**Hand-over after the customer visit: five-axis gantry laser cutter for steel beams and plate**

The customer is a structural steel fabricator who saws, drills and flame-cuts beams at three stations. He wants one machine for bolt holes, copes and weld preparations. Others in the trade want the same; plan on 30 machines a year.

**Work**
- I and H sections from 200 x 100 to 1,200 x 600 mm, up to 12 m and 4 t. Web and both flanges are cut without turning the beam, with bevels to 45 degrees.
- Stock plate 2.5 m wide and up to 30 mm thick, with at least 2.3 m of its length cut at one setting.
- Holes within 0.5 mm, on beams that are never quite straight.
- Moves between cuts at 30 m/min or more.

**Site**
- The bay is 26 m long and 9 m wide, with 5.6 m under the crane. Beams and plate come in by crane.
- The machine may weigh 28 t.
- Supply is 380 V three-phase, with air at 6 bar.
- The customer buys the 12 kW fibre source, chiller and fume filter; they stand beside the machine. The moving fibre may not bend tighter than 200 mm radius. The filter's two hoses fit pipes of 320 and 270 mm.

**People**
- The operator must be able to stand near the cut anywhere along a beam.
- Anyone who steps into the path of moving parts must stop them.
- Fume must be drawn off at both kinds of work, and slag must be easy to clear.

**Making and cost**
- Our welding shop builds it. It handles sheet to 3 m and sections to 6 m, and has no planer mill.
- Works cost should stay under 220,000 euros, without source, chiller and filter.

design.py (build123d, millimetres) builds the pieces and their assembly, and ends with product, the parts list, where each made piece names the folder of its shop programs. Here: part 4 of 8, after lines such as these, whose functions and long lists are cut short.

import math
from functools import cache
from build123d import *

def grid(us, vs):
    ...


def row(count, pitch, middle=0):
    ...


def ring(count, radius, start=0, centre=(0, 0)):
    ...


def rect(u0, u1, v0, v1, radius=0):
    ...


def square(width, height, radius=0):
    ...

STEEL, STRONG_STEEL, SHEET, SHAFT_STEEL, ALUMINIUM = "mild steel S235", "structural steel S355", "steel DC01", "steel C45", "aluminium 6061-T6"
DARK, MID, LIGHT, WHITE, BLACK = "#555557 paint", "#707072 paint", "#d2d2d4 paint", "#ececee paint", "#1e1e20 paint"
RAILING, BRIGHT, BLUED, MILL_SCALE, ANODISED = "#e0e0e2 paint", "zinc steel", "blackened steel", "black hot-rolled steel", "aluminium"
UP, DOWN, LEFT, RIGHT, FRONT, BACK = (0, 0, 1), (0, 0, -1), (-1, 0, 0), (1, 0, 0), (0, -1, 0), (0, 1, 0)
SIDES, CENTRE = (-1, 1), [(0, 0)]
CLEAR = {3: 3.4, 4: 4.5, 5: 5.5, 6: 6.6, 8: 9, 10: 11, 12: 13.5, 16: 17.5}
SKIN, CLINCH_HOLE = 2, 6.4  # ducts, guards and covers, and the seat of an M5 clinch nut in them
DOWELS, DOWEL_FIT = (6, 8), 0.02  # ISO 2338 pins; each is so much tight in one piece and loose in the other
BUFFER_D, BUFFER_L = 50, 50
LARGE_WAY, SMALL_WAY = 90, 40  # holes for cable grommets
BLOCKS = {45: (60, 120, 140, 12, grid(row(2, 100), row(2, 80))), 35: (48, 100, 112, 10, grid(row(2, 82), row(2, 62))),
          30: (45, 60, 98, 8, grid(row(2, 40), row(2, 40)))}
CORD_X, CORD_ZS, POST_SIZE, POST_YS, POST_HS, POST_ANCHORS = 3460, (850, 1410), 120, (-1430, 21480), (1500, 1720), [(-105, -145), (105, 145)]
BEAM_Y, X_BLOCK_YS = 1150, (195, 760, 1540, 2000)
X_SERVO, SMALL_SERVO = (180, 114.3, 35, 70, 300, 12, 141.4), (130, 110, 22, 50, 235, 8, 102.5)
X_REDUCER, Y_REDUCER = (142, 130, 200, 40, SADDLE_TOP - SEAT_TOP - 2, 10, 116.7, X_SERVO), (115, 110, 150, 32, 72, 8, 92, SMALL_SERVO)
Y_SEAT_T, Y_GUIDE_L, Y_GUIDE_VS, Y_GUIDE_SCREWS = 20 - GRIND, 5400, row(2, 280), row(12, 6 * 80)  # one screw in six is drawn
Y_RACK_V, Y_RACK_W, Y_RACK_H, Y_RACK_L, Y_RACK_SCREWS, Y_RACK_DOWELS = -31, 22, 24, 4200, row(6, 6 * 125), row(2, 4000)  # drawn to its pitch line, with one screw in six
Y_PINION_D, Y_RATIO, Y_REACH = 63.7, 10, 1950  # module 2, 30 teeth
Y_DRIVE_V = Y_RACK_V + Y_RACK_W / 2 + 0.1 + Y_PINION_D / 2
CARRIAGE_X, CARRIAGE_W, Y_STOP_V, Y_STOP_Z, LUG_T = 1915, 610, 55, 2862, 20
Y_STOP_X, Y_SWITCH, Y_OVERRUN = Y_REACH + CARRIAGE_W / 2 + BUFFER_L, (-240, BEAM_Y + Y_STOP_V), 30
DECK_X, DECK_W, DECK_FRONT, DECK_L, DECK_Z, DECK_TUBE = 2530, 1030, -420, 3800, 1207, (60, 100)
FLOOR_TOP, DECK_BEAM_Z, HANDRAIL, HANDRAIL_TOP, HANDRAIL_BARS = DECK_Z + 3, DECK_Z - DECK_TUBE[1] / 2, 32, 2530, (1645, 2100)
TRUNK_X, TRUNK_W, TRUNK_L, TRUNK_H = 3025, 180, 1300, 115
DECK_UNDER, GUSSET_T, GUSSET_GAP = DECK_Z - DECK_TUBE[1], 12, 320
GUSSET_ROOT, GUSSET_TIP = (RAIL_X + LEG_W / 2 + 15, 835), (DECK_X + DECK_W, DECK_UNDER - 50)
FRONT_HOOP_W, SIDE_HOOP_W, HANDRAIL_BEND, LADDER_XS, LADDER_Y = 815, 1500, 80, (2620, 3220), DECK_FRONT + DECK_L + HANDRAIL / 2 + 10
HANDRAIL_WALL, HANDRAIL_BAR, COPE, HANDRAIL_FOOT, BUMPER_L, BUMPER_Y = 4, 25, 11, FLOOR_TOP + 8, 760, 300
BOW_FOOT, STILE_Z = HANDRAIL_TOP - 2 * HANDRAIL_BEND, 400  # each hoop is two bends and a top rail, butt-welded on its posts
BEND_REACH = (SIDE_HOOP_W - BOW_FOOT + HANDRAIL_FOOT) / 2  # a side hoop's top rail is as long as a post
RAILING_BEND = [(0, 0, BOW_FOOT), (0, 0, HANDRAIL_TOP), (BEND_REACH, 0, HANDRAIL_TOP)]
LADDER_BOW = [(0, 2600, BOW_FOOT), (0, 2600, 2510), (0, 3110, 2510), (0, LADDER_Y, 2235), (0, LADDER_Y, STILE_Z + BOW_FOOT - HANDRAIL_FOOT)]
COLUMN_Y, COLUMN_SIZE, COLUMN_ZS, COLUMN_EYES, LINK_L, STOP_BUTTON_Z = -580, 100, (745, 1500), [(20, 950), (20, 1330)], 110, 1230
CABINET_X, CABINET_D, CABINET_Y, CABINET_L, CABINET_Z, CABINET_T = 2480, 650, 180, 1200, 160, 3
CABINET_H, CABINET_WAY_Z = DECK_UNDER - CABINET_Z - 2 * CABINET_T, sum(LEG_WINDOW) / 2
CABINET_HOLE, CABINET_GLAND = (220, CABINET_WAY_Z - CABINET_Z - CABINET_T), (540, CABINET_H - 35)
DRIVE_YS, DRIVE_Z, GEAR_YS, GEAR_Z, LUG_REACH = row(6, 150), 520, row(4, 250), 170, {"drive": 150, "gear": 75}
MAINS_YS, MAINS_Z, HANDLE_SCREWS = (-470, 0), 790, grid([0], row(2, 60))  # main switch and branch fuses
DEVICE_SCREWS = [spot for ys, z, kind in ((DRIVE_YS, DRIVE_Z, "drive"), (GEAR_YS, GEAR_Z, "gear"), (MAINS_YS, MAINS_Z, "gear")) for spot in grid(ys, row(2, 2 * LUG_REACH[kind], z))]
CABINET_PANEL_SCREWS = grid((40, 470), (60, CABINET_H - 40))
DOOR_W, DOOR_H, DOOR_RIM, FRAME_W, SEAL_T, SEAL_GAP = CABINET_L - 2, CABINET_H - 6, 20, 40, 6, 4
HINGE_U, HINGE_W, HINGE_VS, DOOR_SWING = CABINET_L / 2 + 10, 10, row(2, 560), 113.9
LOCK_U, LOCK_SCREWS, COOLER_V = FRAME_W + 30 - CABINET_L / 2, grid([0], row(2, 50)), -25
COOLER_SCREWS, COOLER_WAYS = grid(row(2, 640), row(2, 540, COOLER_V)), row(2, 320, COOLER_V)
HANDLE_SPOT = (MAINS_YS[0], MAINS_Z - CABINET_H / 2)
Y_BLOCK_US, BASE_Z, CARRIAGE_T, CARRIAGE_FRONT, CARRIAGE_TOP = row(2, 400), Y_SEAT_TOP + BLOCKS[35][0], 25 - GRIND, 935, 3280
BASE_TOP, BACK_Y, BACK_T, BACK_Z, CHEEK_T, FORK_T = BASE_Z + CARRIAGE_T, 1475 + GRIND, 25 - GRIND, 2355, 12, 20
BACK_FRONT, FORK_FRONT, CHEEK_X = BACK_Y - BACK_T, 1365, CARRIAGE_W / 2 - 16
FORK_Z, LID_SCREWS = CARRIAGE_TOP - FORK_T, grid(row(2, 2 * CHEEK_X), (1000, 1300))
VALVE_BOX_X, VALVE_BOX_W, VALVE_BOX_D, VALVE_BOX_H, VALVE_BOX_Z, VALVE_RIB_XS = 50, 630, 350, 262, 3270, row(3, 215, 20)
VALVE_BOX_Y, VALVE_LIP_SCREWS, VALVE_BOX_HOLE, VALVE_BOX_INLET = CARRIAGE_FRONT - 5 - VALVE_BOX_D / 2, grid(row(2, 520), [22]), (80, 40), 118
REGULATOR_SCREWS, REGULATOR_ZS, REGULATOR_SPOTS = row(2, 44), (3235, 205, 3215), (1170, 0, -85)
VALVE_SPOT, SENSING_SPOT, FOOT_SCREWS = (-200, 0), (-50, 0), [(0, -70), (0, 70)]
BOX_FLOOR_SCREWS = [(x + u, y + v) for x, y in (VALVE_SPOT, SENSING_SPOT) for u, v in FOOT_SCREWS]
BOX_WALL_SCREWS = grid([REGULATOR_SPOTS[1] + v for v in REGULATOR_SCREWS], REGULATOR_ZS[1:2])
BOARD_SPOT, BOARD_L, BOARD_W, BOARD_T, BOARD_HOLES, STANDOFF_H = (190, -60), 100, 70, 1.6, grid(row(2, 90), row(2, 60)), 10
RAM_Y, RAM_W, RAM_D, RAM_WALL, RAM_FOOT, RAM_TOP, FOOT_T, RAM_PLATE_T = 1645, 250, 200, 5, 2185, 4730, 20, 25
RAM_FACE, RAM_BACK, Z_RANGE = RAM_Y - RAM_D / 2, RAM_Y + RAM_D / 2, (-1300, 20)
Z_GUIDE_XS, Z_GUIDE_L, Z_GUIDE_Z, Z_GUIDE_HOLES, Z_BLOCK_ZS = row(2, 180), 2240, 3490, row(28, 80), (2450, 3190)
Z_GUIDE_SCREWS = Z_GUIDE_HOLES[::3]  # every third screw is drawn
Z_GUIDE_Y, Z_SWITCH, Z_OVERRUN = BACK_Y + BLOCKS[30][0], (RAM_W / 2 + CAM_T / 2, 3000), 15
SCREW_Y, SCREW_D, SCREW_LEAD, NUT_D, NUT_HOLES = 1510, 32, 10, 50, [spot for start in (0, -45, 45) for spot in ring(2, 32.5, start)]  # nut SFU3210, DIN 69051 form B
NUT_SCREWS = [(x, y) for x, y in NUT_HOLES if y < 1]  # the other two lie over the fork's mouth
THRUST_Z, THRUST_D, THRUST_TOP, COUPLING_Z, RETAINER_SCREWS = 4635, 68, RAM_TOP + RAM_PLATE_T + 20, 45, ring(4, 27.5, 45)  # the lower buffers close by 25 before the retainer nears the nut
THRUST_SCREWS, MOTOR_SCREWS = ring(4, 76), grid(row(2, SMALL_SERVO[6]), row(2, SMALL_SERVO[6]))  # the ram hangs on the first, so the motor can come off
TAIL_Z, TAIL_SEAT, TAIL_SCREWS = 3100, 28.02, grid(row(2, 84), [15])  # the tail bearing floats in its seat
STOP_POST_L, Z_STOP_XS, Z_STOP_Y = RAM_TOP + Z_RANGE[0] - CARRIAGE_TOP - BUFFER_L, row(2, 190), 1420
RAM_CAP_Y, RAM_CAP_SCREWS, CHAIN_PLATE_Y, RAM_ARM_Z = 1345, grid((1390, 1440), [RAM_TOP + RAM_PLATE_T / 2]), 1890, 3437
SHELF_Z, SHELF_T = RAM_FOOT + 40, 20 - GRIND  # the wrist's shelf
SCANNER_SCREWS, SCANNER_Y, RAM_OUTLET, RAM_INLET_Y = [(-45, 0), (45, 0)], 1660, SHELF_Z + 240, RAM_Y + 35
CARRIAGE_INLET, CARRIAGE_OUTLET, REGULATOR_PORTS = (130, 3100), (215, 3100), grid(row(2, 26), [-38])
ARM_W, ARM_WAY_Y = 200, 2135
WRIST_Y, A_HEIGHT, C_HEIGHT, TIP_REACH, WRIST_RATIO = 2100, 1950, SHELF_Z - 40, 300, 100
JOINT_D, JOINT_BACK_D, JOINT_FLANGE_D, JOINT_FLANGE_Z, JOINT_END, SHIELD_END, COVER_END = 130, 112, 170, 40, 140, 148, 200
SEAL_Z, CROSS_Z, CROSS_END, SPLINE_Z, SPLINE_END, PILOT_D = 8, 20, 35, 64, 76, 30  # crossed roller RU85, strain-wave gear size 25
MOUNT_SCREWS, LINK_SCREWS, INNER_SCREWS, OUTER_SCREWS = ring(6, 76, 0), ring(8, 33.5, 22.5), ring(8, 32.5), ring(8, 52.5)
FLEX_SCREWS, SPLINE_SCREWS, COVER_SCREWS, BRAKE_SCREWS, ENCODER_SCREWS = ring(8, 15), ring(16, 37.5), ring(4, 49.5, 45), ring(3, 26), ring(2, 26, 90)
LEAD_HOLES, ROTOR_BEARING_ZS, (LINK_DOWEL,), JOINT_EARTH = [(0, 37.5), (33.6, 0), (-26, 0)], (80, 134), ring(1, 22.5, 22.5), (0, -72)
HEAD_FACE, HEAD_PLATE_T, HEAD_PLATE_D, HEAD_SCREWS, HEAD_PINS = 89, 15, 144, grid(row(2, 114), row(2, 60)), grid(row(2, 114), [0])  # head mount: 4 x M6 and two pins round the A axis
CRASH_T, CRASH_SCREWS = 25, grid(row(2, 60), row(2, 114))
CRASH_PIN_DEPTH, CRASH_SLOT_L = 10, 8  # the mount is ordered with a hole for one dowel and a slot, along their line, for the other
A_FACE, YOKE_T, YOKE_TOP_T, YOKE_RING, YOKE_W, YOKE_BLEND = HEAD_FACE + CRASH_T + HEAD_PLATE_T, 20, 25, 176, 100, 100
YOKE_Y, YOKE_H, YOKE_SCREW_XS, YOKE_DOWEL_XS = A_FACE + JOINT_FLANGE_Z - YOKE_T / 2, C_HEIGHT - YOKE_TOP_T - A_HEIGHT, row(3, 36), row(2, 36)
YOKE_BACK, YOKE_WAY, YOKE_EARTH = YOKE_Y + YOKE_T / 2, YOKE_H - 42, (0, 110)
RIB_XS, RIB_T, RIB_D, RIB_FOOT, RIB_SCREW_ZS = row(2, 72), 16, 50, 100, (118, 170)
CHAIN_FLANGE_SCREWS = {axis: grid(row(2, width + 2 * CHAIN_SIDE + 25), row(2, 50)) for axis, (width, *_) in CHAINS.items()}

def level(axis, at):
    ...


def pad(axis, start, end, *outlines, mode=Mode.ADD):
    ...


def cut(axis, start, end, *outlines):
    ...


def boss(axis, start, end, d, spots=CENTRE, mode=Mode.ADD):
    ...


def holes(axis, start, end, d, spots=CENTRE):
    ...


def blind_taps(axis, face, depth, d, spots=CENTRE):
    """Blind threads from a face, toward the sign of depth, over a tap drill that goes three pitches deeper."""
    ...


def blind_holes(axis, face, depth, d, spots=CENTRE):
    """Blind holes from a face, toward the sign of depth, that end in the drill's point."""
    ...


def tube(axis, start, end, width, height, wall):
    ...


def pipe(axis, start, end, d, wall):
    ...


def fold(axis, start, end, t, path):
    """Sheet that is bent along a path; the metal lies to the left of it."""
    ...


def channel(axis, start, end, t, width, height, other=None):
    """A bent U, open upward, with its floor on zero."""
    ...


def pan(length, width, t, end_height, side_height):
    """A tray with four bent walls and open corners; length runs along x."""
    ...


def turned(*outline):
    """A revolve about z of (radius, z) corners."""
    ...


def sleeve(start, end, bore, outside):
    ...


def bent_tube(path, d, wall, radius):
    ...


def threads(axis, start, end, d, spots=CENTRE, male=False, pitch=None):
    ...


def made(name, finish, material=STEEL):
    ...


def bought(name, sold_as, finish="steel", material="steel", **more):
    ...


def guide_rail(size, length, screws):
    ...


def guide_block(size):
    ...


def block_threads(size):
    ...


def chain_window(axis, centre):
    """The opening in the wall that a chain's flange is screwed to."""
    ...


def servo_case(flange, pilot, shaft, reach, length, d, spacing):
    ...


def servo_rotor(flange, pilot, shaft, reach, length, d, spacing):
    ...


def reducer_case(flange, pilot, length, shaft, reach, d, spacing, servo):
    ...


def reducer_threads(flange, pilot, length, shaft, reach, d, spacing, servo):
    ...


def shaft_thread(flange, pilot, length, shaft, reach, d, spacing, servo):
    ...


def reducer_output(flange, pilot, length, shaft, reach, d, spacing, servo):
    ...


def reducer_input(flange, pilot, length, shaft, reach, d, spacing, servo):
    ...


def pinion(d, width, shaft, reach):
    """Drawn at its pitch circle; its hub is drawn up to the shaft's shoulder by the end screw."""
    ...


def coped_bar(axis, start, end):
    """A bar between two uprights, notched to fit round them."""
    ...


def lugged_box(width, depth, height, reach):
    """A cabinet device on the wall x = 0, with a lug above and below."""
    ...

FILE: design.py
@made("Platform gusset", LIGHT)
def make_platform_gusset():
    with BuildPart() as part:
        pad("y", -GUSSET_T / 2, GUSSET_T / 2, [GUSSET_ROOT, GUSSET_TIP, (GUSSET_TIP[0], DECK_UNDER), (GUSSET_ROOT[0], DECK_UNDER)])
        holes("y", -GUSSET_T, GUSSET_T, LARGE_WAY, [(CABINET_X + CABINET_HOLE[0], CABINET_Z + CABINET_T + CABINET_HOLE[1])])
    return part.part


@made("Gusset plate", LIGHT)
def make_gusset_plate():
    # One above and one below close the two gussets to a box
    with BuildPart() as part:
        pad("z", 0, 6, rect(-740, 0, (GUSSET_T - GUSSET_GAP) / 2, (GUSSET_GAP - GUSSET_T) / 2))
    return part.part


@made("Platform stringer", LIGHT)
def make_platform_stringer():
    with BuildPart() as part:
        tube("y", 0, DECK_L, *DECK_TUBE, 4)
    return part.part


@made("Platform joist", LIGHT)
def make_platform_joist():
    with BuildPart() as part:
        tube("x", DECK_TUBE[0], DECK_W - DECK_TUBE[0], *DECK_TUBE, 4)
    return part.part


@made("Platform link", LIGHT)
def make_platform_link():
    with BuildPart() as part:
        tube("x", 0, LINK_L, *DECK_TUBE, 4)
    return part.part


@made("Platform post", LIGHT)
def make_platform_post():
    with BuildPart() as part:
        tube("z", 900, 2560, *DECK_TUBE, 4)
    return part.part


@made("Platform floor", MID)
def make_platform_floor():
    with BuildPart() as part:
        pad("z", 0, FLOOR_TOP - DECK_Z, rect(0, DECK_W, 0, DECK_L / 2))
    return part.part


@made("Floor trunk", WHITE, SHEET)
def make_floor_trunk():
    with BuildPart() as part:
        pan(TRUNK_W, TRUNK_L, SKIN, TRUNK_H, TRUNK_H)
    return part.part


@made("Railing post", RAILING, STRONG_STEEL)
def make_railing_post():
    with BuildPart() as part:
        pipe("z", HANDRAIL_FOOT, BOW_FOOT, HANDRAIL, HANDRAIL_WALL)
    return part.part


@made("Railing bend", RAILING, STRONG_STEEL)
def make_railing_bend():
    with BuildPart() as part:
        bent_tube(RAILING_BEND, HANDRAIL, HANDRAIL_WALL, HANDRAIL_BEND)
    return part.part


@made("Front top rail", RAILING, STRONG_STEEL)
def make_front_top_rail():
    with BuildPart() as part:
        pipe("x", BEND_REACH - FRONT_HOOP_W / 2, FRONT_HOOP_W / 2 - BEND_REACH, HANDRAIL, HANDRAIL_WALL)
    return part.part


@made("Ladder bow", RAILING, STRONG_STEEL)
def make_ladder_bow():
    with BuildPart() as part:
        bent_tube(LADDER_BOW, HANDRAIL, HANDRAIL_WALL, HANDRAIL_BEND)
    return part.part


@made("Front bar", RAILING, STRONG_STEEL)
def make_front_bar():
    with BuildPart() as part:
        coped_bar("x", -FRONT_HOOP_W / 2, FRONT_HOOP_W / 2)
    return part.part


@made("Side bar", RAILING, STRONG_STEEL)
def make_side_bar():
    with BuildPart() as part:
        coped_bar("y", 0, SIDE_HOOP_W / 2)
    return part.part


@made("Stanchion", RAILING, STRONG_STEEL)
def make_stanchion():
    with BuildPart() as part:
        pipe("z", HANDRAIL_FOOT, HANDRAIL_TOP - HANDRAIL / 2, HANDRAIL, HANDRAIL_WALL)
    return part.part


@made("Railing foot", RAILING)
def make_railing_foot():
    with BuildPart() as part:
        pad("z", FLOOR_TOP, HANDRAIL_FOOT, square(50, 50, 5))
    return part.part


@made("Ladder lug", LIGHT)
def make_ladder_lug():
    with BuildPart() as part:
        pad("z", -10, 10, rect(-35, 35, DECK_FRONT + DECK_L - LADDER_Y, 0))
        holes("z", -10, 10, HANDRAIL + 0.2)
    return part.part


@made("Rung", RAILING, STRONG_STEEL)
def make_rung():
    with BuildPart() as part:
        coped_bar("x", *LADDER_XS)
    return part.part


@made("Sensor column", WHITE)
def make_sensor_column():
    with BuildPart() as part:
        tube("z", *COLUMN_ZS, COLUMN_SIZE, COLUMN_SIZE, 4)
        holes("y", -COLUMN_SIZE, COLUMN_SIZE, 30, grid([0], CORD_ZS))
        holes("y", -COLUMN_SIZE, 0, 18, COLUMN_EYES)
        holes("x", 0, COLUMN_SIZE, 20, [(0, STOP_BUTTON_Z)])
        holes("x", -COLUMN_SIZE, 0, 25, grid([15], (885, 1335)))
        holes("y", 0, COLUMN_SIZE, SMALL_WAY, [(0, CABINET_Z + CABINET_T + CABINET_GLAND[1])])
    return part.part


@bought("Barrier sensor", "safety photoelectric sensor M18 x 1 with background suppression, range 0.5 m, 24 V, M12 plug", "black plastic", "PBT-GF30", grams=50, threads=threads("z", 0, -36, 18, male=True))
def make_barrier_sensor():
    # The near post stays 590 off at the end of the travel, beyond its range.
    with BuildPart() as part:
        turned((0, -36), (9, -36), (9, 0), (14, 0), (14, 22), (0, 22))
    return part.part


@bought("Stop button", "emergency stop button, two break contacts, 24 V", "red plastic", "PC", grams=80, threads=threads("z", 0, -30, 20, male=True))
def make_stop_button():
    with BuildPart() as part:
        turned((0, -30), (10, -30), (10, 0), (15, 0), (15, 10), (10, 10), (10, 20), (20, 20), (20, 28), (12, 34), (0, 34))
    return part.part


@made("Cabinet body", WHITE, SHEET)
def make_cabinet_body():
    with BuildPart() as part:
        fold("z", 0, CABINET_H, CABINET_T, [(CABINET_D, CABINET_L / 2), (0, CABINET_L / 2), (0, -CABINET_L / 2), (CABINET_D, -CABINET_L / 2)])
        holes("y", 0, CABINET_L, LARGE_WAY, [CABINET_HOLE])
        holes("y", -CABINET_L, 0, SMALL_WAY, [CABINET_GLAND])
        holes("x", 0, CABINET_T, CLINCH_HOLE, DEVICE_SCREWS)
        holes("y", -CABINET_L, 0, CLINCH_HOLE, CABINET_PANEL_SCREWS)
    return part.part


@made("Cabinet panel", WHITE, SHEET)
def make_cabinet_panel():
    # Takes the knocks of loading off the cabinet's front wall.
    with BuildPart() as part:
        (left, low), *_, (right, high) = CABINET_PANEL_SCREWS
        pad("y", -SKIN, 0, rect(left - 25, right + 25, low - 25, high + 25, 4))
        holes("y", -SKIN, 0, CLEAR[5], CABINET_PANEL_SCREWS)
    return part.part


@made("Cabinet plate", WHITE, SHEET)
def make_cabinet_plate():
    with BuildPart() as part:
        pad("z", 0, CABINET_T, rect(0, CABINET_D, -CABINET_L / 2, CABINET_L / 2))
    return part.part


@made("Door frame", WHITE, SHEET)
def make_door_frame():
    with BuildPart() as part:
        height = CABINET_H + 2 * CABINET_T
        pad("z", -SEAL_GAP - CABINET_T, -SEAL_GAP, square(CABINET_L, height))
        cut("z", -SEAL_GAP - CABINET_T, -SEAL_GAP, square(CABINET_L - 2 * FRAME_W, height - 2 * FRAME_W, 10))
    return part.part


@bought("Door seal", "self-adhesive EPDM foam strip 12 x 6", "black rubber", "foam", grams=45)
def make_door_seal():
    # The shut door squeezes it by a third.
    with BuildPart() as part:
        pad("z", -SEAL_GAP, SEAL_T - SEAL_GAP, square(DOOR_W - 20, DOOR_H - 20, 25))
        cut("z", -SEAL_GAP, SEAL_T - SEAL_GAP, square(DOOR_W - 44, DOOR_H - 44, 13))
    return part.part


@made("Cabinet door", WHITE, SHEET)
def make_cabinet_door():
    with BuildPart() as part:
        channel("y", -DOOR_H / 2, DOOR_H / 2, CABINET_T, DOOR_W, DOOR_RIM)
        holes("z", 0, CABINET_T, CLEAR[6], COOLER_SCREWS)
        cut("z", 0, CABINET_T, *[rect(-250, 250, v - 70, v + 70, 10) for v in COOLER_WAYS])
        holes("z", 0, CABINET_T, 20.2, [(LOCK_U, 0)])
        holes("z", 0, CABINET_T, CLEAR[5], [(LOCK_U + u, v) for u, v in LOCK_SCREWS])
        holes("z", 0, CABINET_T, 31, [HANDLE_SPOT])
        holes("z", 0, CABINET_T, CLINCH_HOLE, [(HANDLE_SPOT[0] + u, HANDLE_SPOT[1] + v) for u, v in HANDLE_SCREWS])
    return part.part


@bought("Hinge pin", "weld-on hinge 16 x 100, pin 10", WHITE, grams=130)
def make_hinge_pin():
    with BuildPart() as part:
        boss("y", -50, 0, 16)
        boss("y", 0, 35, 10)
        pad("y", -50, 0, rect(CABINET_L / 2 - HINGE_U, -3, -50, 2))
    return part.part


@bought("Hinge socket", "weld-on hinge 16 x 100, pin 10", WHITE, grams=70)
def make_hinge_socket():
    with BuildPart() as part:
        boss("y", 0.05, 50, 16)
        pad("y", 0.05, 50, rect(DOOR_W / 2 - HINGE_U, 0, -4, 8))
        holes("y", 0, 38, 10.08)
    return part.part


@bought("Lock case", "quarter-turn cabinet lock, double bit, sealed", "black plastic", "zinc", grams=70, threads=threads("z", 0, -6, 5, LOCK_SCREWS))
def make_lock_case():
    with BuildPart() as part:
        pad("z", -6, 0, square(30, 64, 4))
        boss("z", 0, 8, 20)
        pad("z", -10, -6, rect(-14, -10, -12, -8), rect(8, 12, 10, 14))  # stops
        holes("z", -6, 8, 10.06)
        holes("z", 5, 8, 16.1)
        holes("z", -6, 0, 5, LOCK_SCREWS)
    return part.part


@bought("Lock tongue", "quarter-turn cabinet lock, double bit, sealed", BRIGHT, grams=30)
def make_lock_tongue():
    with BuildPart() as part:
        behind = -SEAL_GAP - CABINET_T
        pad("z", behind - 5, behind, rect(-20, 0, -8, 8))
        pad("x", -45, -20, [(8, behind), (0, behind), (-14, behind - 4), (-14, behind - 5), (8, behind - 5)])  # its ramp draws the door in
        boss("z", behind - 5, -6.05, 16)
        boss("z", behind, 8, 10)
        boss("z", 5.05, 8, 16)
    return part.part


@bought("Cabinet cooler", "cabinet air conditioner 400 V 600 W, with gasket", WHITE, grams=32000, threads=threads("z", 0, 14, 6, COOLER_SCREWS))
def make_cabinet_cooler():
    with BuildPart() as part:
        pad("z", 0, 285, rect(-350, 350, COOLER_V - 295, COOLER_V + 295, 12))
        holes("z", 0, 14, 6, COOLER_SCREWS)
        cut("x", -350, -346, *[rect(v - 8, v + 8, 60, 240) for v in row(9, 45, COOLER_V)])
    return part.part


@bought("Servo drive", "EtherCAT servo drive 400 V, 30 A peak, safe stop 1, safe brake output, braking resistor for 3 kJ", "#30343a plastic", "PC-ABS V0", grams=3500)
def make_servo_drive():
    with BuildPart() as part:
        lugged_box(100, 190, 270, LUG_REACH["drive"])
    return part.part


@bought("Power supply", "power supply 400 V to 24 V 20 A, fused", "aluminium", "aluminium", grams=1300)
def make_power_supply():
    with BuildPart() as part:
        lugged_box(90, 130, 125, LUG_REACH["gear"])
    return part.part


@bought("Contactor", "contactor 400 V 50 A with mirror contact, coil 24 V", "grey plastic", "PA6-GF30 V0", grams=1100)
def make_contactor():
    with BuildPart() as part:
        lugged_box(110, 120, 120, LUG_REACH["gear"])
    return part.part


@bought("Main switch", "fuse switch 400 V 50 A with extension shaft, and fused branches of 6 A and 4 A", "grey plastic", "PA6-GF30 V0", grams=1800)
def make_main_switch():
    with BuildPart() as part:
        lugged_box(130, 120, 120, LUG_REACH["gear"])
        pad("x", 120, CABINET_D + SEAL_GAP - 15, square(10, 10))
    return part.part


@bought("Switch handle", "door-coupling handle for a fuse switch, padlockable, holds the door shut while on, IP65", "red plastic", "PA6-GF30 V0", grams=180)
def make_switch_handle():
    with BuildPart() as part:
        pad("z", 0, 6, square(76, 76, 6))
        boss("z", -30, 20, 30)
        pad("z", 20, 42, rect(-25, 65, -11, 11, 8))
        cut("z", -30, -12, square(12, 12))
        holes("z", 0, 6, CLEAR[5], HANDLE_SCREWS)
        holes("y", -11, 11, 8.5, [(45, 31)])  # for the padlock
    return part.part


@bought("Branch fuses", "six three-pole fuse holders on a busbar, 400 V: 16, 16, 10, 10, 4 and 4 A", "grey plastic", "PA6-GF30 V0", grams=1300)
def make_branch_fuses():
    with BuildPart() as part:
        lugged_box(320, 70, 90, LUG_REACH["gear"])
    return part.part


@bought("Earth bar", "earth terminal bar, 10 ways", "brass", "brass", grams=600)
def make_earth_bar():
    with BuildPart() as part:
        lugged_box(24, 12, 125, LUG_REACH["gear"])
    return part.part


@bought("Safety relay", "safety relay, two channels, with instant and 0.5 s delayed contacts, 24 V", "yellow plastic", "PC V0", grams=300)
def make_safety_relay():
    with BuildPart() as part:
        lugged_box(45, 115, 110, LUG_REACH["gear"])
    return part.part


@made("Bumper bar", DARK)
def make_bumper_bar():
    with BuildPart() as part:
        boss("x", 0, BUMPER_L, HANDRAIL_BAR)
    return part.part


def bearing_outer(outside, width, track):
    sleeve(0, width, track + 0.1, outside)


@bought("Y block", "linear guide HGR35 with HGW35CA blocks", grams=1500, threads=block_threads(35))
def make_y_block():
    with BuildPart() as part:
        guide_block(35)
    return part.part


@bought("Y reducer", "planetary reducer 115, 10:1, IP65", "#3c4046 paint", grams=6000, threads=reducer_threads(*Y_REDUCER))
def make_y_reducer():
    with BuildPart() as part:
        reducer_case(*Y_REDUCER)
    return part.part


@bought("Y reducer output", "planetary reducer 115, 10:1, IP65", grams=1300, threads=shaft_thread(*Y_REDUCER))
def make_y_reducer_output():
    with BuildPart() as part:
        reducer_output(*Y_REDUCER)
    return part.part


@bought("Y reducer input", "planetary reducer 115, 10:1, IP65", grams=700)
def make_y_reducer_input():
    with BuildPart() as part:
        reducer_input(*Y_REDUCER)
    return part.part


@bought("Y pinion", "helical rack and pinion set, module 2, 30 teeth", grams=850)
def make_y_pinion():
    with BuildPart() as part:
        pinion(Y_PINION_D, Y_RACK_H, *Y_REDUCER[3:5])
    return part.part


@made("Carriage base", LIGHT)
def make_carriage_base():
    with BuildPart() as part:
        pad("z", 0, CARRIAGE_T, rect(-CARRIAGE_W / 2, CARRIAGE_W / 2, CARRIAGE_FRONT - BEAM_Y, BACK_FRONT - BEAM_Y))
        holes("z", 0, CARRIAGE_T, CLEAR[10], [(x + v, y + u) for x, y in grid(Y_BLOCK_US, Y_GUIDE_VS) for u, v in BLOCKS[35][4]])
        holes("z", 0, CARRIAGE_T, Y_REDUCER[1] + 1, [(0, Y_DRIVE_V)])  # play to set the mesh
        holes("z", 0, CARRIAGE_T, 8, grid(row(2, Y_REDUCER[6]), row(2, Y_REDUCER[6], Y_DRIVE_V)))
        holes("z", 0, CARRIAGE_T, 18, [(Y_SWITCH[0], Y_SWITCH[1] - BEAM_Y)])
    return part.part


@made("Carriage back", LIGHT)
def make_carriage_back():
    with BuildPart() as part:
        half = [(135, BACK_Z), (135, 2600), (CARRIAGE_W / 2, BASE_Z - 20), (CARRIAGE_W / 2, FORK_Z)]
        from_base = lambda spots: [(x, z - BASE_Z) for x, z in spots]
        pad("y", -BACK_T, 0, from_base(half + [(-x, z) for x, z in half[::-1]]))
        holes("y", -BACK_T, 0, CLEAR[8], from_base((x + u, z + v) for x, z in grid(Z_GUIDE_XS, Z_BLOCK_ZS) for u, v in BLOCKS[30][4]))
        holes("y", -BACK_T, 0, 18, from_base([Z_SWITCH]))
        holes("y", -BACK_T, 0, LARGE_WAY, from_base([CARRIAGE_OUTLET]))
    return part.part


@made("Carriage cheek", LIGHT)
def make_carriage_cheek():
    with BuildPart() as part:
        pad("x", -CHEEK_T / 2, CHEEK_T / 2, rect(CARRIAGE_FRONT + 6, BACK_FRONT, BASE_TOP, FORK_Z))
        holes("x", -CHEEK_T, CHEEK_T, 5, grid([REGULATOR_SPOTS[0] + v for v in REGULATOR_SCREWS], REGULATOR_ZS[:1]))
        holes("x", -CHEEK_T, CHEEK_T, 14, [(REGULATOR_SPOTS[0] + v, REGULATOR_ZS[0] + z) for v, z in REGULATOR_PORTS])
        blind_taps("z", FORK_Z, -16, 6, [(0, y) for x, y in LID_SCREWS if x > 0])
    return part.part


@made("Carriage front", LIGHT)
def make_carriage_front():
    with BuildPart() as part:
        pad("y", 0, 6, rect(-CARRIAGE_W / 2, CARRIAGE_W / 2, BASE_TOP, FORK_Z))
        holes("y", 0, 6, 5, grid([REGULATOR_SPOTS[2] + u for u in REGULATOR_SCREWS], REGULATOR_ZS[2:]))
        holes("y", 0, 6, 14, [(REGULATOR_SPOTS[2] + u, REGULATOR_ZS[2] + z) for u, z in REGULATOR_PORTS])
        holes("y", 0, 6, LARGE_WAY, [CARRIAGE_INLET])
    return part.part


@made("Nut fork", LIGHT)
def make_nut_fork():
    with BuildPart() as part:
        pad("z", 0, FORK_T, [(-CARRIAGE_W / 2, FORK_FRONT), (CARRIAGE_W / 2, FORK_FRONT), (CARRIAGE_W / 2, BACK_Y), (56, BACK_Y), (56, SCREW_Y + 30, 4), (-56, SCREW_Y + 30, 4), (-56, BACK_Y), (-CARRIAGE_W / 2, BACK_Y)])
        holes("z", 0, FORK_T, NUT_D + 1, [(0, SCREW_Y)])
        cut("z", 0, FORK_T, rect(-(NUT_D + 1) / 2, (NUT_D + 1) / 2, SCREW_Y, SCREW_Y + 60))
        holes("z", 0, FORK_T, 8, [(x, SCREW_Y + y) for x, y in NUT_SCREWS])
    return part.part


@made("Carriage lid", LIGHT, SHEET)
def make_carriage_lid():
    with BuildPart() as part:
        pad("z", 0, 3, rect(-CARRIAGE_W / 2, CARRIAGE_W / 2, CARRIAGE_FRONT + 1, FORK_FRONT - 6, 3))
        holes("z", 0, 3, CLEAR[6], LID_SCREWS)
    return part.part

@made("Valve box rib", WHITE)
def make_valve_box_rib():
    with BuildPart() as part:
        pad("x", -5, 5, [(CARRIAGE_FRONT, BASE_TOP), (CARRIAGE_FRONT, VALVE_BOX_Z), (620, VALVE_BOX_Z), (620, VALVE_BOX_Z - 20), (855, 3050), (855, BASE_TOP)])
    return part.part


@made("Valve box base", WHITE, SHEET)
def make_valve_box_base():
    with BuildPart() as part:
        pan(VALVE_BOX_W, VALVE_BOX_D - 2 * SKIN, SKIN, VALVE_BOX_H - 2 * SKIN, 40)
        holes("y", -VALVE_BOX_D, VALVE_BOX_D, CLINCH_HOLE, VALVE_LIP_SCREWS)
        holes("x", -VALVE_BOX_W, 0, CLINCH_HOLE, BOX_WALL_SCREWS)
        holes("x", -VALVE_BOX_W, 0, 14, [(REGULATOR_SPOTS[1] + v, REGULATOR_ZS[1] + z) for v, z in REGULATOR_PORTS])
        holes("z", 0, SKIN, LARGE_WAY, [VALVE_BOX_HOLE])
        cut("x", 0, VALVE_BOX_W, chain_window("Y", (0, VALVE_BOX_INLET)))
        holes("x", 0, VALVE_BOX_W, CLINCH_HOLE, [(v, VALVE_BOX_INLET + w) for v, w in CHAIN_FLANGE_SCREWS["Y"]])
        holes("z", 0, SKIN, CLINCH_HOLE, BOX_FLOOR_SCREWS)
        holes("z", 0, SKIN, 4.2, [(BOARD_SPOT[0] + u, BOARD_SPOT[1] + v) for u, v in BOARD_HOLES])
    return part.part


@made("Valve box cover", LIGHT, SHEET)
def make_valve_box_cover():
    with BuildPart() as part:
        fold("x", -VALVE_BOX_W / 2, VALVE_BOX_W / 2, SKIN, [(VALVE_BOX_D / 2, 10), (VALVE_BOX_D / 2, VALVE_BOX_H), (-VALVE_BOX_D / 2, VALVE_BOX_H), (-VALVE_BOX_D / 2, 10)])
        holes("y", -VALVE_BOX_D, VALVE_BOX_D, CLEAR[5], VALVE_LIP_SCREWS)
        holes("y", -VALVE_BOX_D, 0, 15, grid(row(16, 24), row(7, 24, 150)))
    return part.part


@bought("Filter regulator", "filter regulator G1/4, 25 bar", "#55585c plastic", "aluminium", grams=500)
def make_filter_regulator():
    with BuildPart() as part:
        pad("x", -3, 0, rect(-32, 32, -30, 10, 3))
        pad("x", -58, -3, rect(-26, 26, -62, -12, 5))
        boss("z", -160, -62, 42, [(-31, 0)])
        boss("z", -180, -160, 14, [(-31, 0)])
        boss("z", -12, 22, 24, [(-38, 0)])
        holes("x", -3, 0, CLEAR[5], grid(REGULATOR_SCREWS, [0]))
    return part.part


@bought("Gas valve", "gas valve block: three selector valves, a proportional valve and a shut-off valve, 24 V 0.5 A, 25 bar", "aluminium", "aluminium", grams=1400)
def make_gas_valve():
    with BuildPart() as part:
        pad("z", 0, 4, square(60, 160, 4))
        pad("z", 4, 70, square(60, 115, 4))
        boss("z", 70, 140, 50)
        holes("z", 0, 4, CLEAR[5], FOOT_SCREWS)
    return part.part


@bought("Height controller", "capacitive height controller with EtherCAT I/O, 24 V", "black plastic", "aluminium", grams=600)
def make_height_controller():
    with BuildPart() as part:
        pad("z", 0, 4, square(80, 160, 4))
        pad("z", 4, 60, square(80, 115, 4))
        holes("z", 0, 4, CLEAR[5], FOOT_SCREWS)
    return part.part


@bought("Standoff", "STANDOFF M3x10")
def make_standoff():
    with BuildPart() as part:
        sleeve(0, STANDOFF_H, 3, 4.2)
    return part.part


@made("Output board", "green", "FR4")
def make_output_board():
    # Switches the C and A brakes and the gas shut-off valve
    with BuildPart() as part:
        pad("z", 0, BOARD_T, square(BOARD_L, BOARD_W))
        holes("z", 0, BOARD_T, 3.2, BOARD_HOLES)
    return part.part


@made("Ram tube", WHITE)
def make_ram_tube():
    with BuildPart() as part:
        tube("z", RAM_FOOT, RAM_TOP, RAM_W, RAM_D, RAM_WALL)
        holes("y", -RAM_D, 0, 5, [(x, TAIL_Z + z) for x, z in TAIL_SCREWS])
        holes("y", 0, RAM_D, LARGE_WAY, [(0, RAM_OUTLET)])
    return part.part


@made("Z guide seat", LIGHT)
def make_z_guide_seat():
    with BuildPart() as part:
        pad("z", -Z_GUIDE_L / 2, Z_GUIDE_L / 2, rect(-20, 20, 0, RAM_FACE - Z_GUIDE_Y))
        holes("y", 0, RAM_FACE - Z_GUIDE_Y, 8, grid([0], Z_GUIDE_SCREWS))
    return part.part


@made("Ram top plate", LIGHT)
def make_ram_top_plate():
    with BuildPart() as part:
        pad("z", 0, RAM_PLATE_T, rect(-RAM_W / 2 - 10, RAM_W / 2 + 10, RAM_CAP_Y + 6 - SCREW_Y, RAM_BACK - SCREW_Y))
        holes("z", 0, RAM_PLATE_T, THRUST_D + 0.5)
        holes("z", 0, RAM_PLATE_T, 8, THRUST_SCREWS)
        holes("z", 0, RAM_PLATE_T, LARGE_WAY, [(0, RAM_INLET_Y - SCREW_Y)])
        for side in SIDES:
            blind_taps("x", side * (RAM_W / 2 + 10), -side * 14, 6, [(y - SCREW_Y, RAM_PLATE_T / 2) for y, _ in RAM_CAP_SCREWS])
    return part.part


@made("Ram foot plate", LIGHT)
def make_ram_foot_plate():
    with BuildPart() as part:
        pad("z", -FOOT_T, 0, rect(-RAM_W / 2 - 10, RAM_W / 2 + 10, 1425, RAM_BACK + 10, 10))
        holes("z", -FOOT_T, 0, 6, [(x, SCANNER_Y + y) for x, y in SCANNER_SCREWS])
        holes("z", -FOOT_T, 0, 24, [(0, SCANNER_Y + 55)])
    return part.part


@made("Wrist shelf", LIGHT)
def make_wrist_shelf():
    with BuildPart() as part:
        pad("z", -SHELF_T, 0, [(-RAM_W / 2, RAM_BACK - WRIST_Y), (RAM_W / 2, RAM_BACK - WRIST_Y), (RAM_W / 2, 100, 60), (-RAM_W / 2, 100, 60)])
        holes("z", -SHELF_T, 0, JOINT_D + 0.6)
        holes("z", -SHELF_T, 0, 6, MOUNT_SCREWS)
    return part.part


@made("Ram gusset", LIGHT)
def make_ram_gusset():
    with BuildPart() as part:
        pad("x", -4, 4, [(RAM_BACK, 0), (WRIST_Y + 30, 0), (WRIST_Y + 30, 30), (RAM_BACK, 200)])
    return part.part


@made("Stop post", LIGHT)
def make_stop_post():
    with BuildPart() as part:
        boss("z", 0, STOP_POST_L, BUFFER_D)
        blind_taps("z", STOP_POST_L, -20, 10)
    return part.part


@made("Chain plate", LIGHT, SHEET)
def make_chain_plate():
    # Covers the leads that rise from the Z chain to the ram's top.
    with BuildPart() as part:
        fold("z", 3930, 4890, 3, [(RAM_W / 2 - 10, RAM_BACK), (RAM_W / 2 - 10, CHAIN_PLATE_Y), (10 - RAM_W / 2, CHAIN_PLATE_Y), (10 - RAM_W / 2, RAM_BACK)])
        cut("x", -RAM_W, RAM_W, [(RAM_BACK, RAM_TOP + RAM_PLATE_T + 10), (CHAIN_PLATE_Y - 25, 4890), (RAM_BACK, 4890)])
    return part.part


@made("Hose arm", LIGHT, SHEET)
def make_hose_arm():
    # The Z chain hangs from the plate on its side, and the head's fibre and hoses hang through the grommet at its end.
    with BuildPart() as part:
        fold("y", RAM_BACK, 2210, 3, [(ARM_W / 2, -110), (ARM_W / 2, 0), (-ARM_W / 2, 0), (-ARM_W / 2, -110)])
        cut("x", -ARM_W, ARM_W, [(RAM_BACK + 30, -110), (RAM_BACK + 150, -60), (2210, -60), (2210, -110)])
        holes("z", -3, 0, LARGE_WAY, [(0, ARM_WAY_Y)])
    return part.part


@made("Ram cap", LIGHT, SHEET)
def make_ram_cap():
    with BuildPart() as part:
        half = RAM_W / 2 + 10 + SKIN
        fold("z", 4610, 5000, SKIN, [(-half, SCREW_Y + 20), (-half, RAM_CAP_Y), (half, RAM_CAP_Y), (half, SCREW_Y + 20)])
        cut("x", -RAM_W, RAM_W, [(RAM_CAP_Y + 25, 5001), (RAM_CAP_Y + 25, RAM_TOP + 45, 30), (SCREW_Y + 21, RAM_TOP + 45), (SCREW_Y + 21, 5001)], rect(RAM_CAP_Y + 25, SCREW_Y + 21, 4609, 4680))
        holes("x", -RAM_W, RAM_W, CLEAR[6], RAM_CAP_SCREWS)
    return part.part


@bought("Z guide", "linear guide HGR30 with HGH30CA blocks", grams=10000)
def make_z_guide():
    with BuildPart() as part:
        guide_rail(30, Z_GUIDE_L, Z_GUIDE_HOLES)
    return part.part


@bought("Narrow block", "linear guide HGR30 with HGH30CA blocks", grams=880, threads=block_threads(30))
def make_narrow_block():
    with BuildPart() as part:
        guide_block(30)
    return part.part


@made("Thrust housing", BLUED, SHAFT_STEEL)
def make_thrust_housing():
    with BuildPart() as part:
        top = THRUST_TOP - THRUST_Z
        turned((21.5, 0), (THRUST_D / 2 - 1, 0), (THRUST_D / 2, 1), (THRUST_D / 2, top - 20), (85, top - 20), (85, top), (SMALL_SERVO[1] / 2, top), (SMALL_SERVO[1] / 2, top - 4),
               (29, top - 4), (29, 29), (18, 29), (18, 24), (21, 24), (21, 0.5))
        holes("z", top - 20, top, CLEAR[8], THRUST_SCREWS)
        holes("z", top - 20, top, 8, MOTOR_SCREWS)
        blind_taps("z", 0, 16, 4, RETAINER_SCREWS)
        holes("y", -THRUST_D, 0, 13, [(0, COUPLING_Z + 12)])  # for the key that closes the coupling's lower hub
    return part.part


@made("Bearing retainer", BLUED, SHAFT_STEEL)
def make_bearing_retainer():
    with BuildPart() as part:
        turned((18, -6), (THRUST_D / 2 - 1.5, -6), (THRUST_D / 2 - 1, -5.5), (THRUST_D / 2 - 1, 0), (18, 0))
        holes("z", -6, 0, CLEAR[4], RETAINER_SCREWS)
    return part.part


@bought("Thrust bearing outer", "angular contact bearing pair 7004 DB, 20 x 42 x 24", grams=90)
def make_thrust_bearing_outer():
    with BuildPart() as part:
        bearing_outer(42, 24, 29)
    return part.part


@bought("Thrust bearing inner", "angular contact bearing pair 7004 DB, 20 x 42 x 24", grams=50)
def make_thrust_bearing_inner():
    with BuildPart() as part:
        sleeve(0, 24, 20, 29)
    return part.part


@bought("Lock nut", "precision lock nut M20 x 1, hexagon 30, with collar", BLUED, grams=40, threads=threads("z", 0, 15, 20))
def make_lock_nut():
    # Its hexagon stands clear of the housing's shoulder, in a bore that takes a deep socket.
    with BuildPart() as part:
        boss("z", 0, 6, 28)
        pad("z", 6, 15, ring(6, 17.3))
        holes("z", 0, 15, 20)
    return part.part


@bought("Ball screw", "ball screw 32 x 10 with flanged nut, ends machined", "chrome", grams=9500, threads=threads("z", 41, 22, 20, male=True))
def make_ball_screw():
    with BuildPart() as part:
        tail = TAIL_Z - THRUST_Z
        turned((0, tail + 8), (7.5, tail + 8), (7.5, tail + 22), (9.5, tail + 22), (9.5, tail + 35), (SCREW_D / 2, tail + 35), (SCREW_D / 2, -10), (13, -10), (13, 0), (10, 0), (10, 41), (8, 41), (8, COUPLING_Z + 25), (0, COUPLING_Z + 25))
        cut("z", tail + 40, tail + 58, *[rect(side * 13.5, side * SCREW_D, -SCREW_D, SCREW_D) for side in SIDES])  # flats to hold it by
    return part.part


@bought("Ball nut", "ball screw 32 x 10 with flanged nut, ends machined", grams=1100)
def make_ball_nut():
    with BuildPart() as part:
        boss("z", 0, 12, 80)
        cut("z", 0, 12, rect(-50, 50, 31, 50), rect(-50, 50, -50, -31))
        boss("z", -78, 0, NUT_D)
        holes("z", -78, 12, SCREW_D + 0.06)
        holes("z", 0, 12, CLEAR[8], NUT_HOLES)
    return part.part


@bought("Coupling", "jaw coupling with clamp hubs, 16 to 22, 30 N m", "aluminium", "aluminium", grams=330)
def make_coupling():
    with BuildPart() as part:
        turned((8, 0), (27, 0), (27, 70), (11, 70), (11, 43), (8, 43))
        cut("z", 43, 70, rect(-13.8, 0, -3, 3))
    return part.part


@bought("Small servo", "AC servo motor 400 V 2 kW, 6.4 N m, 3000 rpm, 24 V brake of 16 N m, absolute encoder", BLACK, "aluminium", grams=8000)
def make_small_servo():
    with BuildPart() as part:
        servo_case(*SMALL_SERVO)
    return part.part


@bought("Small servo rotor", "AC servo motor 400 V 2 kW, 6.4 N m, 3000 rpm, 24 V brake of 16 N m, absolute encoder", grams=2300)
def make_small_servo_rotor():
    with BuildPart() as part:
        servo_rotor(*SMALL_SERVO)
    return part.part


@made("Tail block", ANODISED, ALUMINIUM)
def make_tail_block():
    with BuildPart() as part:
        back = RAM_FACE - SCREW_Y
        pad("z", 0, 30, [(-54, back, 2), (-54, back - 20, 2), (-24, back - 20, 11), (-24, -24, 10), (24, -24, 10), (24, back - 20, 11), (54, back - 20, 2), (54, back, 2)])
        holes("z", 0, 30, 24)
        holes("z", 12, 30, TAIL_SEAT)
        holes("y", back - 20, back, CLEAR[5], TAIL_SCREWS)
    return part.part


@bought("Tail bearing outer", "sealed ball bearing 6902-2RS, 15 x 28 x 7", grams=10)
def make_tail_bearing_outer():
    with BuildPart() as part:
        bearing_outer(28, 7, 19.2)
        holes("z", 1.95, 5.05, 24.1)  # the groove in which the balls hold it
    return part.part


@bought("Tail bearing inner", "sealed ball bearing 6902-2RS, 15 x 28 x 7", grams=6)
def make_tail_bearing_inner():
    with BuildPart() as part:
        sleeve(0, 7, 15, 19.2)
        sleeve(2, 5, 19, 24)  # the balls, as one ring
    return part.part


@bought("Scanner", "line-scan laser contour scanner 24 V 10 W, with shutter", "#30343a paint", "aluminium", grams=1500)
def make_scanner():
    with BuildPart() as part:
        pad("z", -6, 0, square(110, 150, 5))
        pad("z", -100, -6, square(66, 150, 8))
        holes("z", -100, -97, 36, grid([0], row(2, 80)))
        holes("z", -6, 0, CLEAR[6], SCANNER_SCREWS)
    return part.part


@made("Joint housing", ANODISED, ALUMINIUM)
def make_joint_housing():
    with BuildPart() as part:
        r, back = JOINT_D / 2, JOINT_BACK_D / 2
        turned((60.5, CROSS_Z + 0.2), (r - 0.5, CROSS_Z + 0.2), (r, CROSS_Z + 0.7), (r, JOINT_FLANGE_Z), (JOINT_FLANGE_D / 2, JOINT_FLANGE_Z), (JOINT_FLANGE_D / 2, JOINT_FLANGE_Z + 12),
               (back, JOINT_FLANGE_Z + 12), (back, JOINT_END), (43, JOINT_END), (42.5, JOINT_END - 0.5), (42.5, 96), (32, 96), (32, 87), (19, 87), (18.49, 86.5), (18.49, ROTOR_BEARING_ZS[0]),
               (16.5, ROTOR_BEARING_ZS[0]), (16.5, SPLINE_END), (42.5, SPLINE_END), (42.5, SPLINE_Z), (45, SPLINE_Z - 2.5), (45, CROSS_END), (60, CROSS_END), (60, CROSS_Z + 0.7))
        holes("z", JOINT_FLANGE_Z, JOINT_FLANGE_Z + 12, CLEAR[6], MOUNT_SCREWS)
        holes("z", JOINT_FLANGE_Z, JOINT_FLANGE_Z + 12, 5, [JOINT_EARTH])
        blind_taps("z", CROSS_END, 10, 5, OUTER_SCREWS)
        blind_taps("z", SPLINE_END, 9, 4, SPLINE_SCREWS)
        blind_taps("z", JOINT_END, -12, 5, COVER_SCREWS)
    return part.part


@made("Output flange", BLUED, SHAFT_STEEL)
def make_output_flange():
    with BuildPart() as part:
        turned((8.03, -4), (PILOT_D / 2 - 0.5, -4), (PILOT_D / 2 - 0.02, -3.5), (PILOT_D / 2 - 0.02, 0), (39, 0), (40, 2), (40, CROSS_Z), (27.49, CROSS_Z), (27.49, CROSS_END - 0.5), (27, CROSS_END),
               (9.99, CROSS_END), (9.99, CROSS_END + 4.5), (9.5, CROSS_END + 5), (8.03, CROSS_END + 5))  # the spigot centres the flexspline's 20 H7 bore
        holes("z", 0, CROSS_Z, 6, LINK_SCREWS)
        blind_holes("z", 0, 12, 6 - DOWEL_FIT, [LINK_DOWEL])
        holes("z", 0, CROSS_Z, CLEAR[5], INNER_SCREWS)
        holes("z", 0, 7, 9.5, INNER_SCREWS)
        blind_taps("z", CROSS_END, -10, 6, FLEX_SCREWS)
    return part.part


@made("Seal ring", ANODISED, ALUMINIUM)
def make_seal_ring():
    with BuildPart() as part:
        turned((48, SEAL_Z), (JOINT_D / 2 - 1, SEAL_Z), (JOINT_D / 2 - 0.5, SEAL_Z + 0.5), (JOINT_D / 2 - 0.5, CROSS_Z), (45, CROSS_Z), (45, SEAL_Z + 8), (47.5, SEAL_Z + 8), (47.5, SEAL_Z + 0.5))
        holes("z", SEAL_Z, CROSS_Z, CLEAR[5], OUTER_SCREWS)
    return part.part


@made("Rotor shaft", "steel", SHAFT_STEEL)
def make_rotor_shaft():
    with BuildPart() as part:
        front, back = ROTOR_BEARING_ZS[0] + 7, ROTOR_BEARING_ZS[1]
        turned((9, SPLINE_Z + 1), (11.5, SPLINE_Z + 1), (11.97, SPLINE_Z + 1.5), (11.97, SPLINE_END - 1), (12.505, SPLINE_END - 0.5), (12.505, front), (14.2, front), (14.2, front + 3), (14.98, front + 4),
               (14.98, back - 4), (14.2, back - 3), (14.2, back), (12.505, back), (12.505, 149), (11.97, 149.5), (11.97, 181.5), (11.5, 182), (9, 182))
    return part.part


@made("Bearing shield", ANODISED, ALUMINIUM)
def make_bearing_shield():
    with BuildPart() as part:
        seat = ROTOR_BEARING_ZS[1]
        turned((19, seat), (42, seat), (42.48, seat + 0.5), (42.48, JOINT_END), (JOINT_BACK_D / 2, JOINT_END), (JOINT_BACK_D / 2, SHIELD_END), (16.5, SHIELD_END), (16.5, seat + 7.1), (18.49, seat + 7.1), (18.49, seat + 0.5))
        holes("z", JOINT_END, SHIELD_END, CLEAR[5], COVER_SCREWS)
        holes("z", seat, SHIELD_END, 4, BRAKE_SCREWS)
        holes("z", seat, SHIELD_END, 7.5, LEAD_HOLES[:1])
    return part.part


@made("Joint cover", ANODISED, ALUMINIUM)
def make_joint_cover():
    with BuildPart() as part:
        turned((44, SHIELD_END), (JOINT_BACK_D / 2, SHIELD_END), (JOINT_BACK_D / 2, COVER_END - 1), (JOINT_BACK_D / 2 - 1, COVER_END), (11.5, COVER_END), (11, COVER_END - 0.5), (11, COVER_END - 4), (44, COVER_END - 4))
        holes("z", SHIELD_END, COVER_END, CLEAR[5], COVER_SCREWS)
        holes("z", COVER_END - 4, COVER_END, 9, LEAD_HOLES)
    return part.part


@made("Wire tube", "steel", "stainless steel 304")
def make_wire_tube():
    with BuildPart() as part:
        pipe("z", -4, COVER_END + 2, 16, 1)
    return part.part


@bought("Cross roller outer", "crossed roller bearing RU85, 55 x 120 x 15", grams=600)
def make_cross_roller_outer():
    with BuildPart() as part:
        sleeve(CROSS_Z, CROSS_END, 87.08, 120)
        turned((43, 24), (47, 27.5), (43, 31))
        holes("z", CROSS_Z, CROSS_END, 87.08)
        holes("z", CROSS_Z, CROSS_END, CLEAR[5], OUTER_SCREWS)
    return part.part


@bought("Cross roller inner", "crossed roller bearing RU85, 55 x 120 x 15", grams=400, threads=threads("z", CROSS_Z, CROSS_END, 5, INNER_SCREWS))
def make_cross_roller_inner():
    with BuildPart() as part:
        sleeve(CROSS_Z, CROSS_END, 55, 87)
        holes("z", CROSS_Z, CROSS_END, 5, INNER_SCREWS)
    return part.part


@bought("Lip seal", "radial lip seal 80 x 95 x 8, FKM", "black rubber", "rubber FKM", grams=18)
def make_lip_seal():
    with BuildPart() as part:
        turned(*[(r, SEAL_Z + z) for r, z in ((47.5, 0), (47.5, 8), (45.5, 8), (45.5, 1.5), (42.5, 1.5), (41.5, 6), (40, 6), (40, 4.5), (41, 0))])
    return part.part


@bought("Tube seal", "radial lip seal 16 x 22 x 4, FKM", "black rubber", "rubber FKM", grams=1)
def make_tube_seal():
    with BuildPart() as part:
        turned((11, 0), (11, -4), (10, -4), (10, -1), (9.2, -1), (8.8, -3), (8, -3), (8, -2), (8.4, 0))
    return part.part


@bought("Lead grommet", "cable grommet 9 with sealing membrane", "black rubber", "rubber EPDM", grams=1)
def make_lead_grommet():
    with BuildPart() as part:
        turned((3.05, -4), (4.2, -4), (4.8, -3), (4.8, 0), (6, 0), (6, 1.5), (3.05, 1.5))
    return part.part


@bought("Flexspline", "strain wave gear size 25, 100:1", grams=130)
def make_flexspline():
    with BuildPart() as part:
        turned((10, CROSS_END), (20, CROSS_END), (20, CROSS_END + 5), (31, CROSS_END + 5), (31, SPLINE_END - 1), (30.1, SPLINE_END - 1), (30.1, CROSS_END + 6), (10, CROSS_END + 6))
        holes("z", CROSS_END, CROSS_END + 6, CLEAR[6], FLEX_SCREWS)
    return part.part


@bought("Circular spline", "strain wave gear size 25, 100:1", grams=200)
def make_circular_spline():
    with BuildPart() as part:
        sleeve(SPLINE_Z, SPLINE_END, 62.2, 84.98)
        holes("z", SPLINE_Z, SPLINE_END, CLEAR[4], SPLINE_SCREWS)
    return part.part


@bought("Wave generator", "strain wave gear size 25, 100:1", grams=140)
def make_wave_generator():
    with BuildPart() as part:
        sleeve(SPLINE_Z + 1, SPLINE_END - 1, 24, 60)
    return part.part


@bought("Ball bearing outer", "BEARING 6805")
def make_ball_bearing_outer():
    with BuildPart() as part:
        bearing_outer(37, 7, 28.8)
    return part.part


@bought("Ball bearing inner", "BEARING 6805")
def make_ball_bearing_inner():
    with BuildPart() as part:
        sleeve(0, 7, 25, 28.8)
    return part.part


@bought("Wrist stator", "frameless servo motor 85 x 26, 400 W, 1.3 N m, 3000 rpm", "copper", grams=600)
def make_wrist_stator():
    with BuildPart() as part:
        sleeve(96, 128, 53, 84.96)
    return part.part


@bought("Wrist rotor", "frameless servo motor 85 x 26, 400 W, 1.3 N m, 3000 rpm", BLUED, grams=220)
def make_wrist_rotor():
    with BuildPart() as part:
        sleeve(99, 125, 30, 52)
    return part.part


@bought("Wrist brake", "spring-applied brake 24 V 10 W, 2 N m", BLUED, grams=330, threads=threads("z", 168, 160, 3, ENCODER_SCREWS))
def make_wrist_brake():
    with BuildPart() as part:
        sleeve(SHIELD_END, 168, 40.2, 64)
        holes("z", SHIELD_END, 168, CLEAR[4], BRAKE_SCREWS)
        holes("z", 158, 168, 7.5, BRAKE_SCREWS)
        holes("z", 160, 168, 3, ENCODER_SCREWS)
    return part.part


@bought("Brake hub", "spring-applied brake 24 V 10 W, 2 N m", grams=70)
def make_brake_hub():
    with BuildPart() as part:
        sleeve(150, 166, 24, 40)
    return part.part


@bought("Wrist encoder", "multi-turn absolute ring encoder, 20 bit and 16 bit of turns kept without a battery, 5 V, read head and magnet ring", "green plastic", "FR4", grams=30)
def make_wrist_encoder():
    with BuildPart() as part:
        sleeve(168, 178, 40.6, 64)
        holes("z", 168, 178, CLEAR[3], ENCODER_SCREWS)
    return part.part


@bought("Encoder ring", "multi-turn absolute ring encoder, 20 bit and 16 bit of turns kept without a battery, 5 V, read head and magnet ring", BLUED, grams=30)
def make_encoder_ring():
    with BuildPart() as part:
        sleeve(170, 178, 24, 40)
    return part.part


@made("Yoke top", ANODISED, ALUMINIUM)
def make_yoke_top():
    with BuildPart() as part:
        half, back = YOKE_W / 2, YOKE_BACK + RIB_D
        pad("z", -YOKE_TOP_T, 0, [(-half, -half, half - 2), (half, -half, half - 2), (half, back, 12), (-half, back, 12)])
        holes("z", -YOKE_TOP_T, 0, PILOT_D)
        holes("z", -YOKE_TOP_T, 0, CLEAR[6], LINK_SCREWS + grid(RIB_XS, [back - 15]))
        holes("z", -YOKE_TOP_T, 0, CLEAR[8], grid(YOKE_SCREW_XS, [YOKE_Y]))
        holes("z", -5, 0, 14, grid(YOKE_SCREW_XS, [YOKE_Y]))
        holes("z", -YOKE_TOP_T, 0, 6 + DOWEL_FIT, [LINK_DOWEL] + grid(YOKE_DOWEL_XS, [YOKE_Y]))
    return part.part


@made("Yoke side", ANODISED, ALUMINIUM)
def make_yoke_side():
    with BuildPart() as part:
        with BuildSketch(Plane.XZ) as outline:  # a ring round the A joint, blended into a slim neck
            Circle(YOKE_RING / 2)
            Rectangle(YOKE_W, YOKE_H, align=(Align.CENTER, Align.MIN))
            fillet(outline.vertices().filter_by_position(Axis.Y, 1, YOKE_RING / 2), YOKE_BLEND)
        extrude(amount=YOKE_T / 2, both=True)
        holes("y", -YOKE_T, YOKE_T, JOINT_D + 0.05)
        holes("y", -YOKE_T, YOKE_T, 6, MOUNT_SCREWS)
        holes("y", -YOKE_T, YOKE_T, 24, [(0, YOKE_WAY)])
        holes("y", -YOKE_T, YOKE_T, CLEAR[6], grid(RIB_XS, RIB_SCREW_ZS))
        holes("y", -YOKE_T, 5 - YOKE_T / 2, 11, grid(RIB_XS, RIB_SCREW_ZS))
        holes("y", -YOKE_T, YOKE_T, 5, [YOKE_EARTH])
        blind_taps("z", YOKE_H, -17, 8, grid(YOKE_SCREW_XS, [0]))
        blind_holes("z", YOKE_H, -14, 6 - DOWEL_FIT, grid(YOKE_DOWEL_XS, [0]))
    return part.part


@made("Yoke rib", ANODISED, ALUMINIUM)
def make_yoke_rib():
    with BuildPart() as part:
        pad("x", -RIB_T / 2, RIB_T / 2, [(0, RIB_FOOT), (22, RIB_FOOT, 10), (22, YOKE_H - 65, 50), (RIB_D, YOKE_H - 25, 20), (RIB_D, YOKE_H), (0, YOKE_H)])
        blind_taps("y", 0, 12, 6, grid([0], RIB_SCREW_ZS))
        blind_taps("z", YOKE_H, -17, 6, [(0, RIB_D - 15)])
    return part.part


@made("Head plate", ANODISED, ALUMINIUM)
def make_head_plate():
    with BuildPart() as part:
        boss("y", -HEAD_PLATE_T, 0, HEAD_PLATE_D)
        holes("y", -HEAD_PLATE_T, 0, PILOT_D)
        holes("y", -HEAD_PLATE_T, 0, CLEAR[6], LINK_SCREWS)
        holes("y", -HEAD_PLATE_T, 6.5 - HEAD_PLATE_T, 11, LINK_SCREWS)
        holes("y", -HEAD_PLATE_T, 0, 6, CRASH_SCREWS)
        holes("y", -HEAD_PLATE_T, 0, 6 + DOWEL_FIT, [(LINK_DOWEL[0], -LINK_DOWEL[1])])
        holes("y", -HEAD_PLATE_T, 0, 6 - DOWEL_FIT, HEAD_PINS)
    return part.part


@bought("Crash mount", "magnetic breakaway mount on three ball seats, lets go at 60 N m, with tether and switch, 24 V", BLACK, "aluminium", grams=1100, threads=threads("y", -CRASH_T, 15 - CRASH_T, 6, HEAD_SCREWS))
def make_crash_mount():
    # Parts before the wrist's gears are overloaded, and snaps back to 0.02; drawn in one piece
    with BuildPart() as part:
        boss("y", -CRASH_T, 0, HEAD_PLATE_D)
        boss("y", -CRASH_T - 8, -CRASH_T, 6, HEAD_PINS)
        boss("x", HEAD_PLATE_D / 2 - 2, HEAD_PLATE_D / 2 + 10, 10, [(-CRASH_T / 2, 0)])  # the switch's plug
        holes("y", -CRASH_T, 15 - CRASH_T, 6, HEAD_SCREWS)
        holes("y", -CRASH_T, 0, CLEAR[6], CRASH_SCREWS)
        holes("y", -CRASH_T, 12 - CRASH_T, 11, CRASH_SCREWS)
        holes("y", -CRASH_PIN_DEPTH, 0, 6 + DOWEL_FIT, HEAD_PINS[:1])
        with BuildSketch(level("y", -CRASH_PIN_DEPTH)) as slot:
            with Locations(HEAD_PINS[1]):
                SlotOverall(CRASH_SLOT_L, 6 + DOWEL_FIT)
        extrude(slot.sketch, amount=CRASH_PIN_DEPTH, dir=BACK, mode=Mode.SUBTRACT)
    return part.part
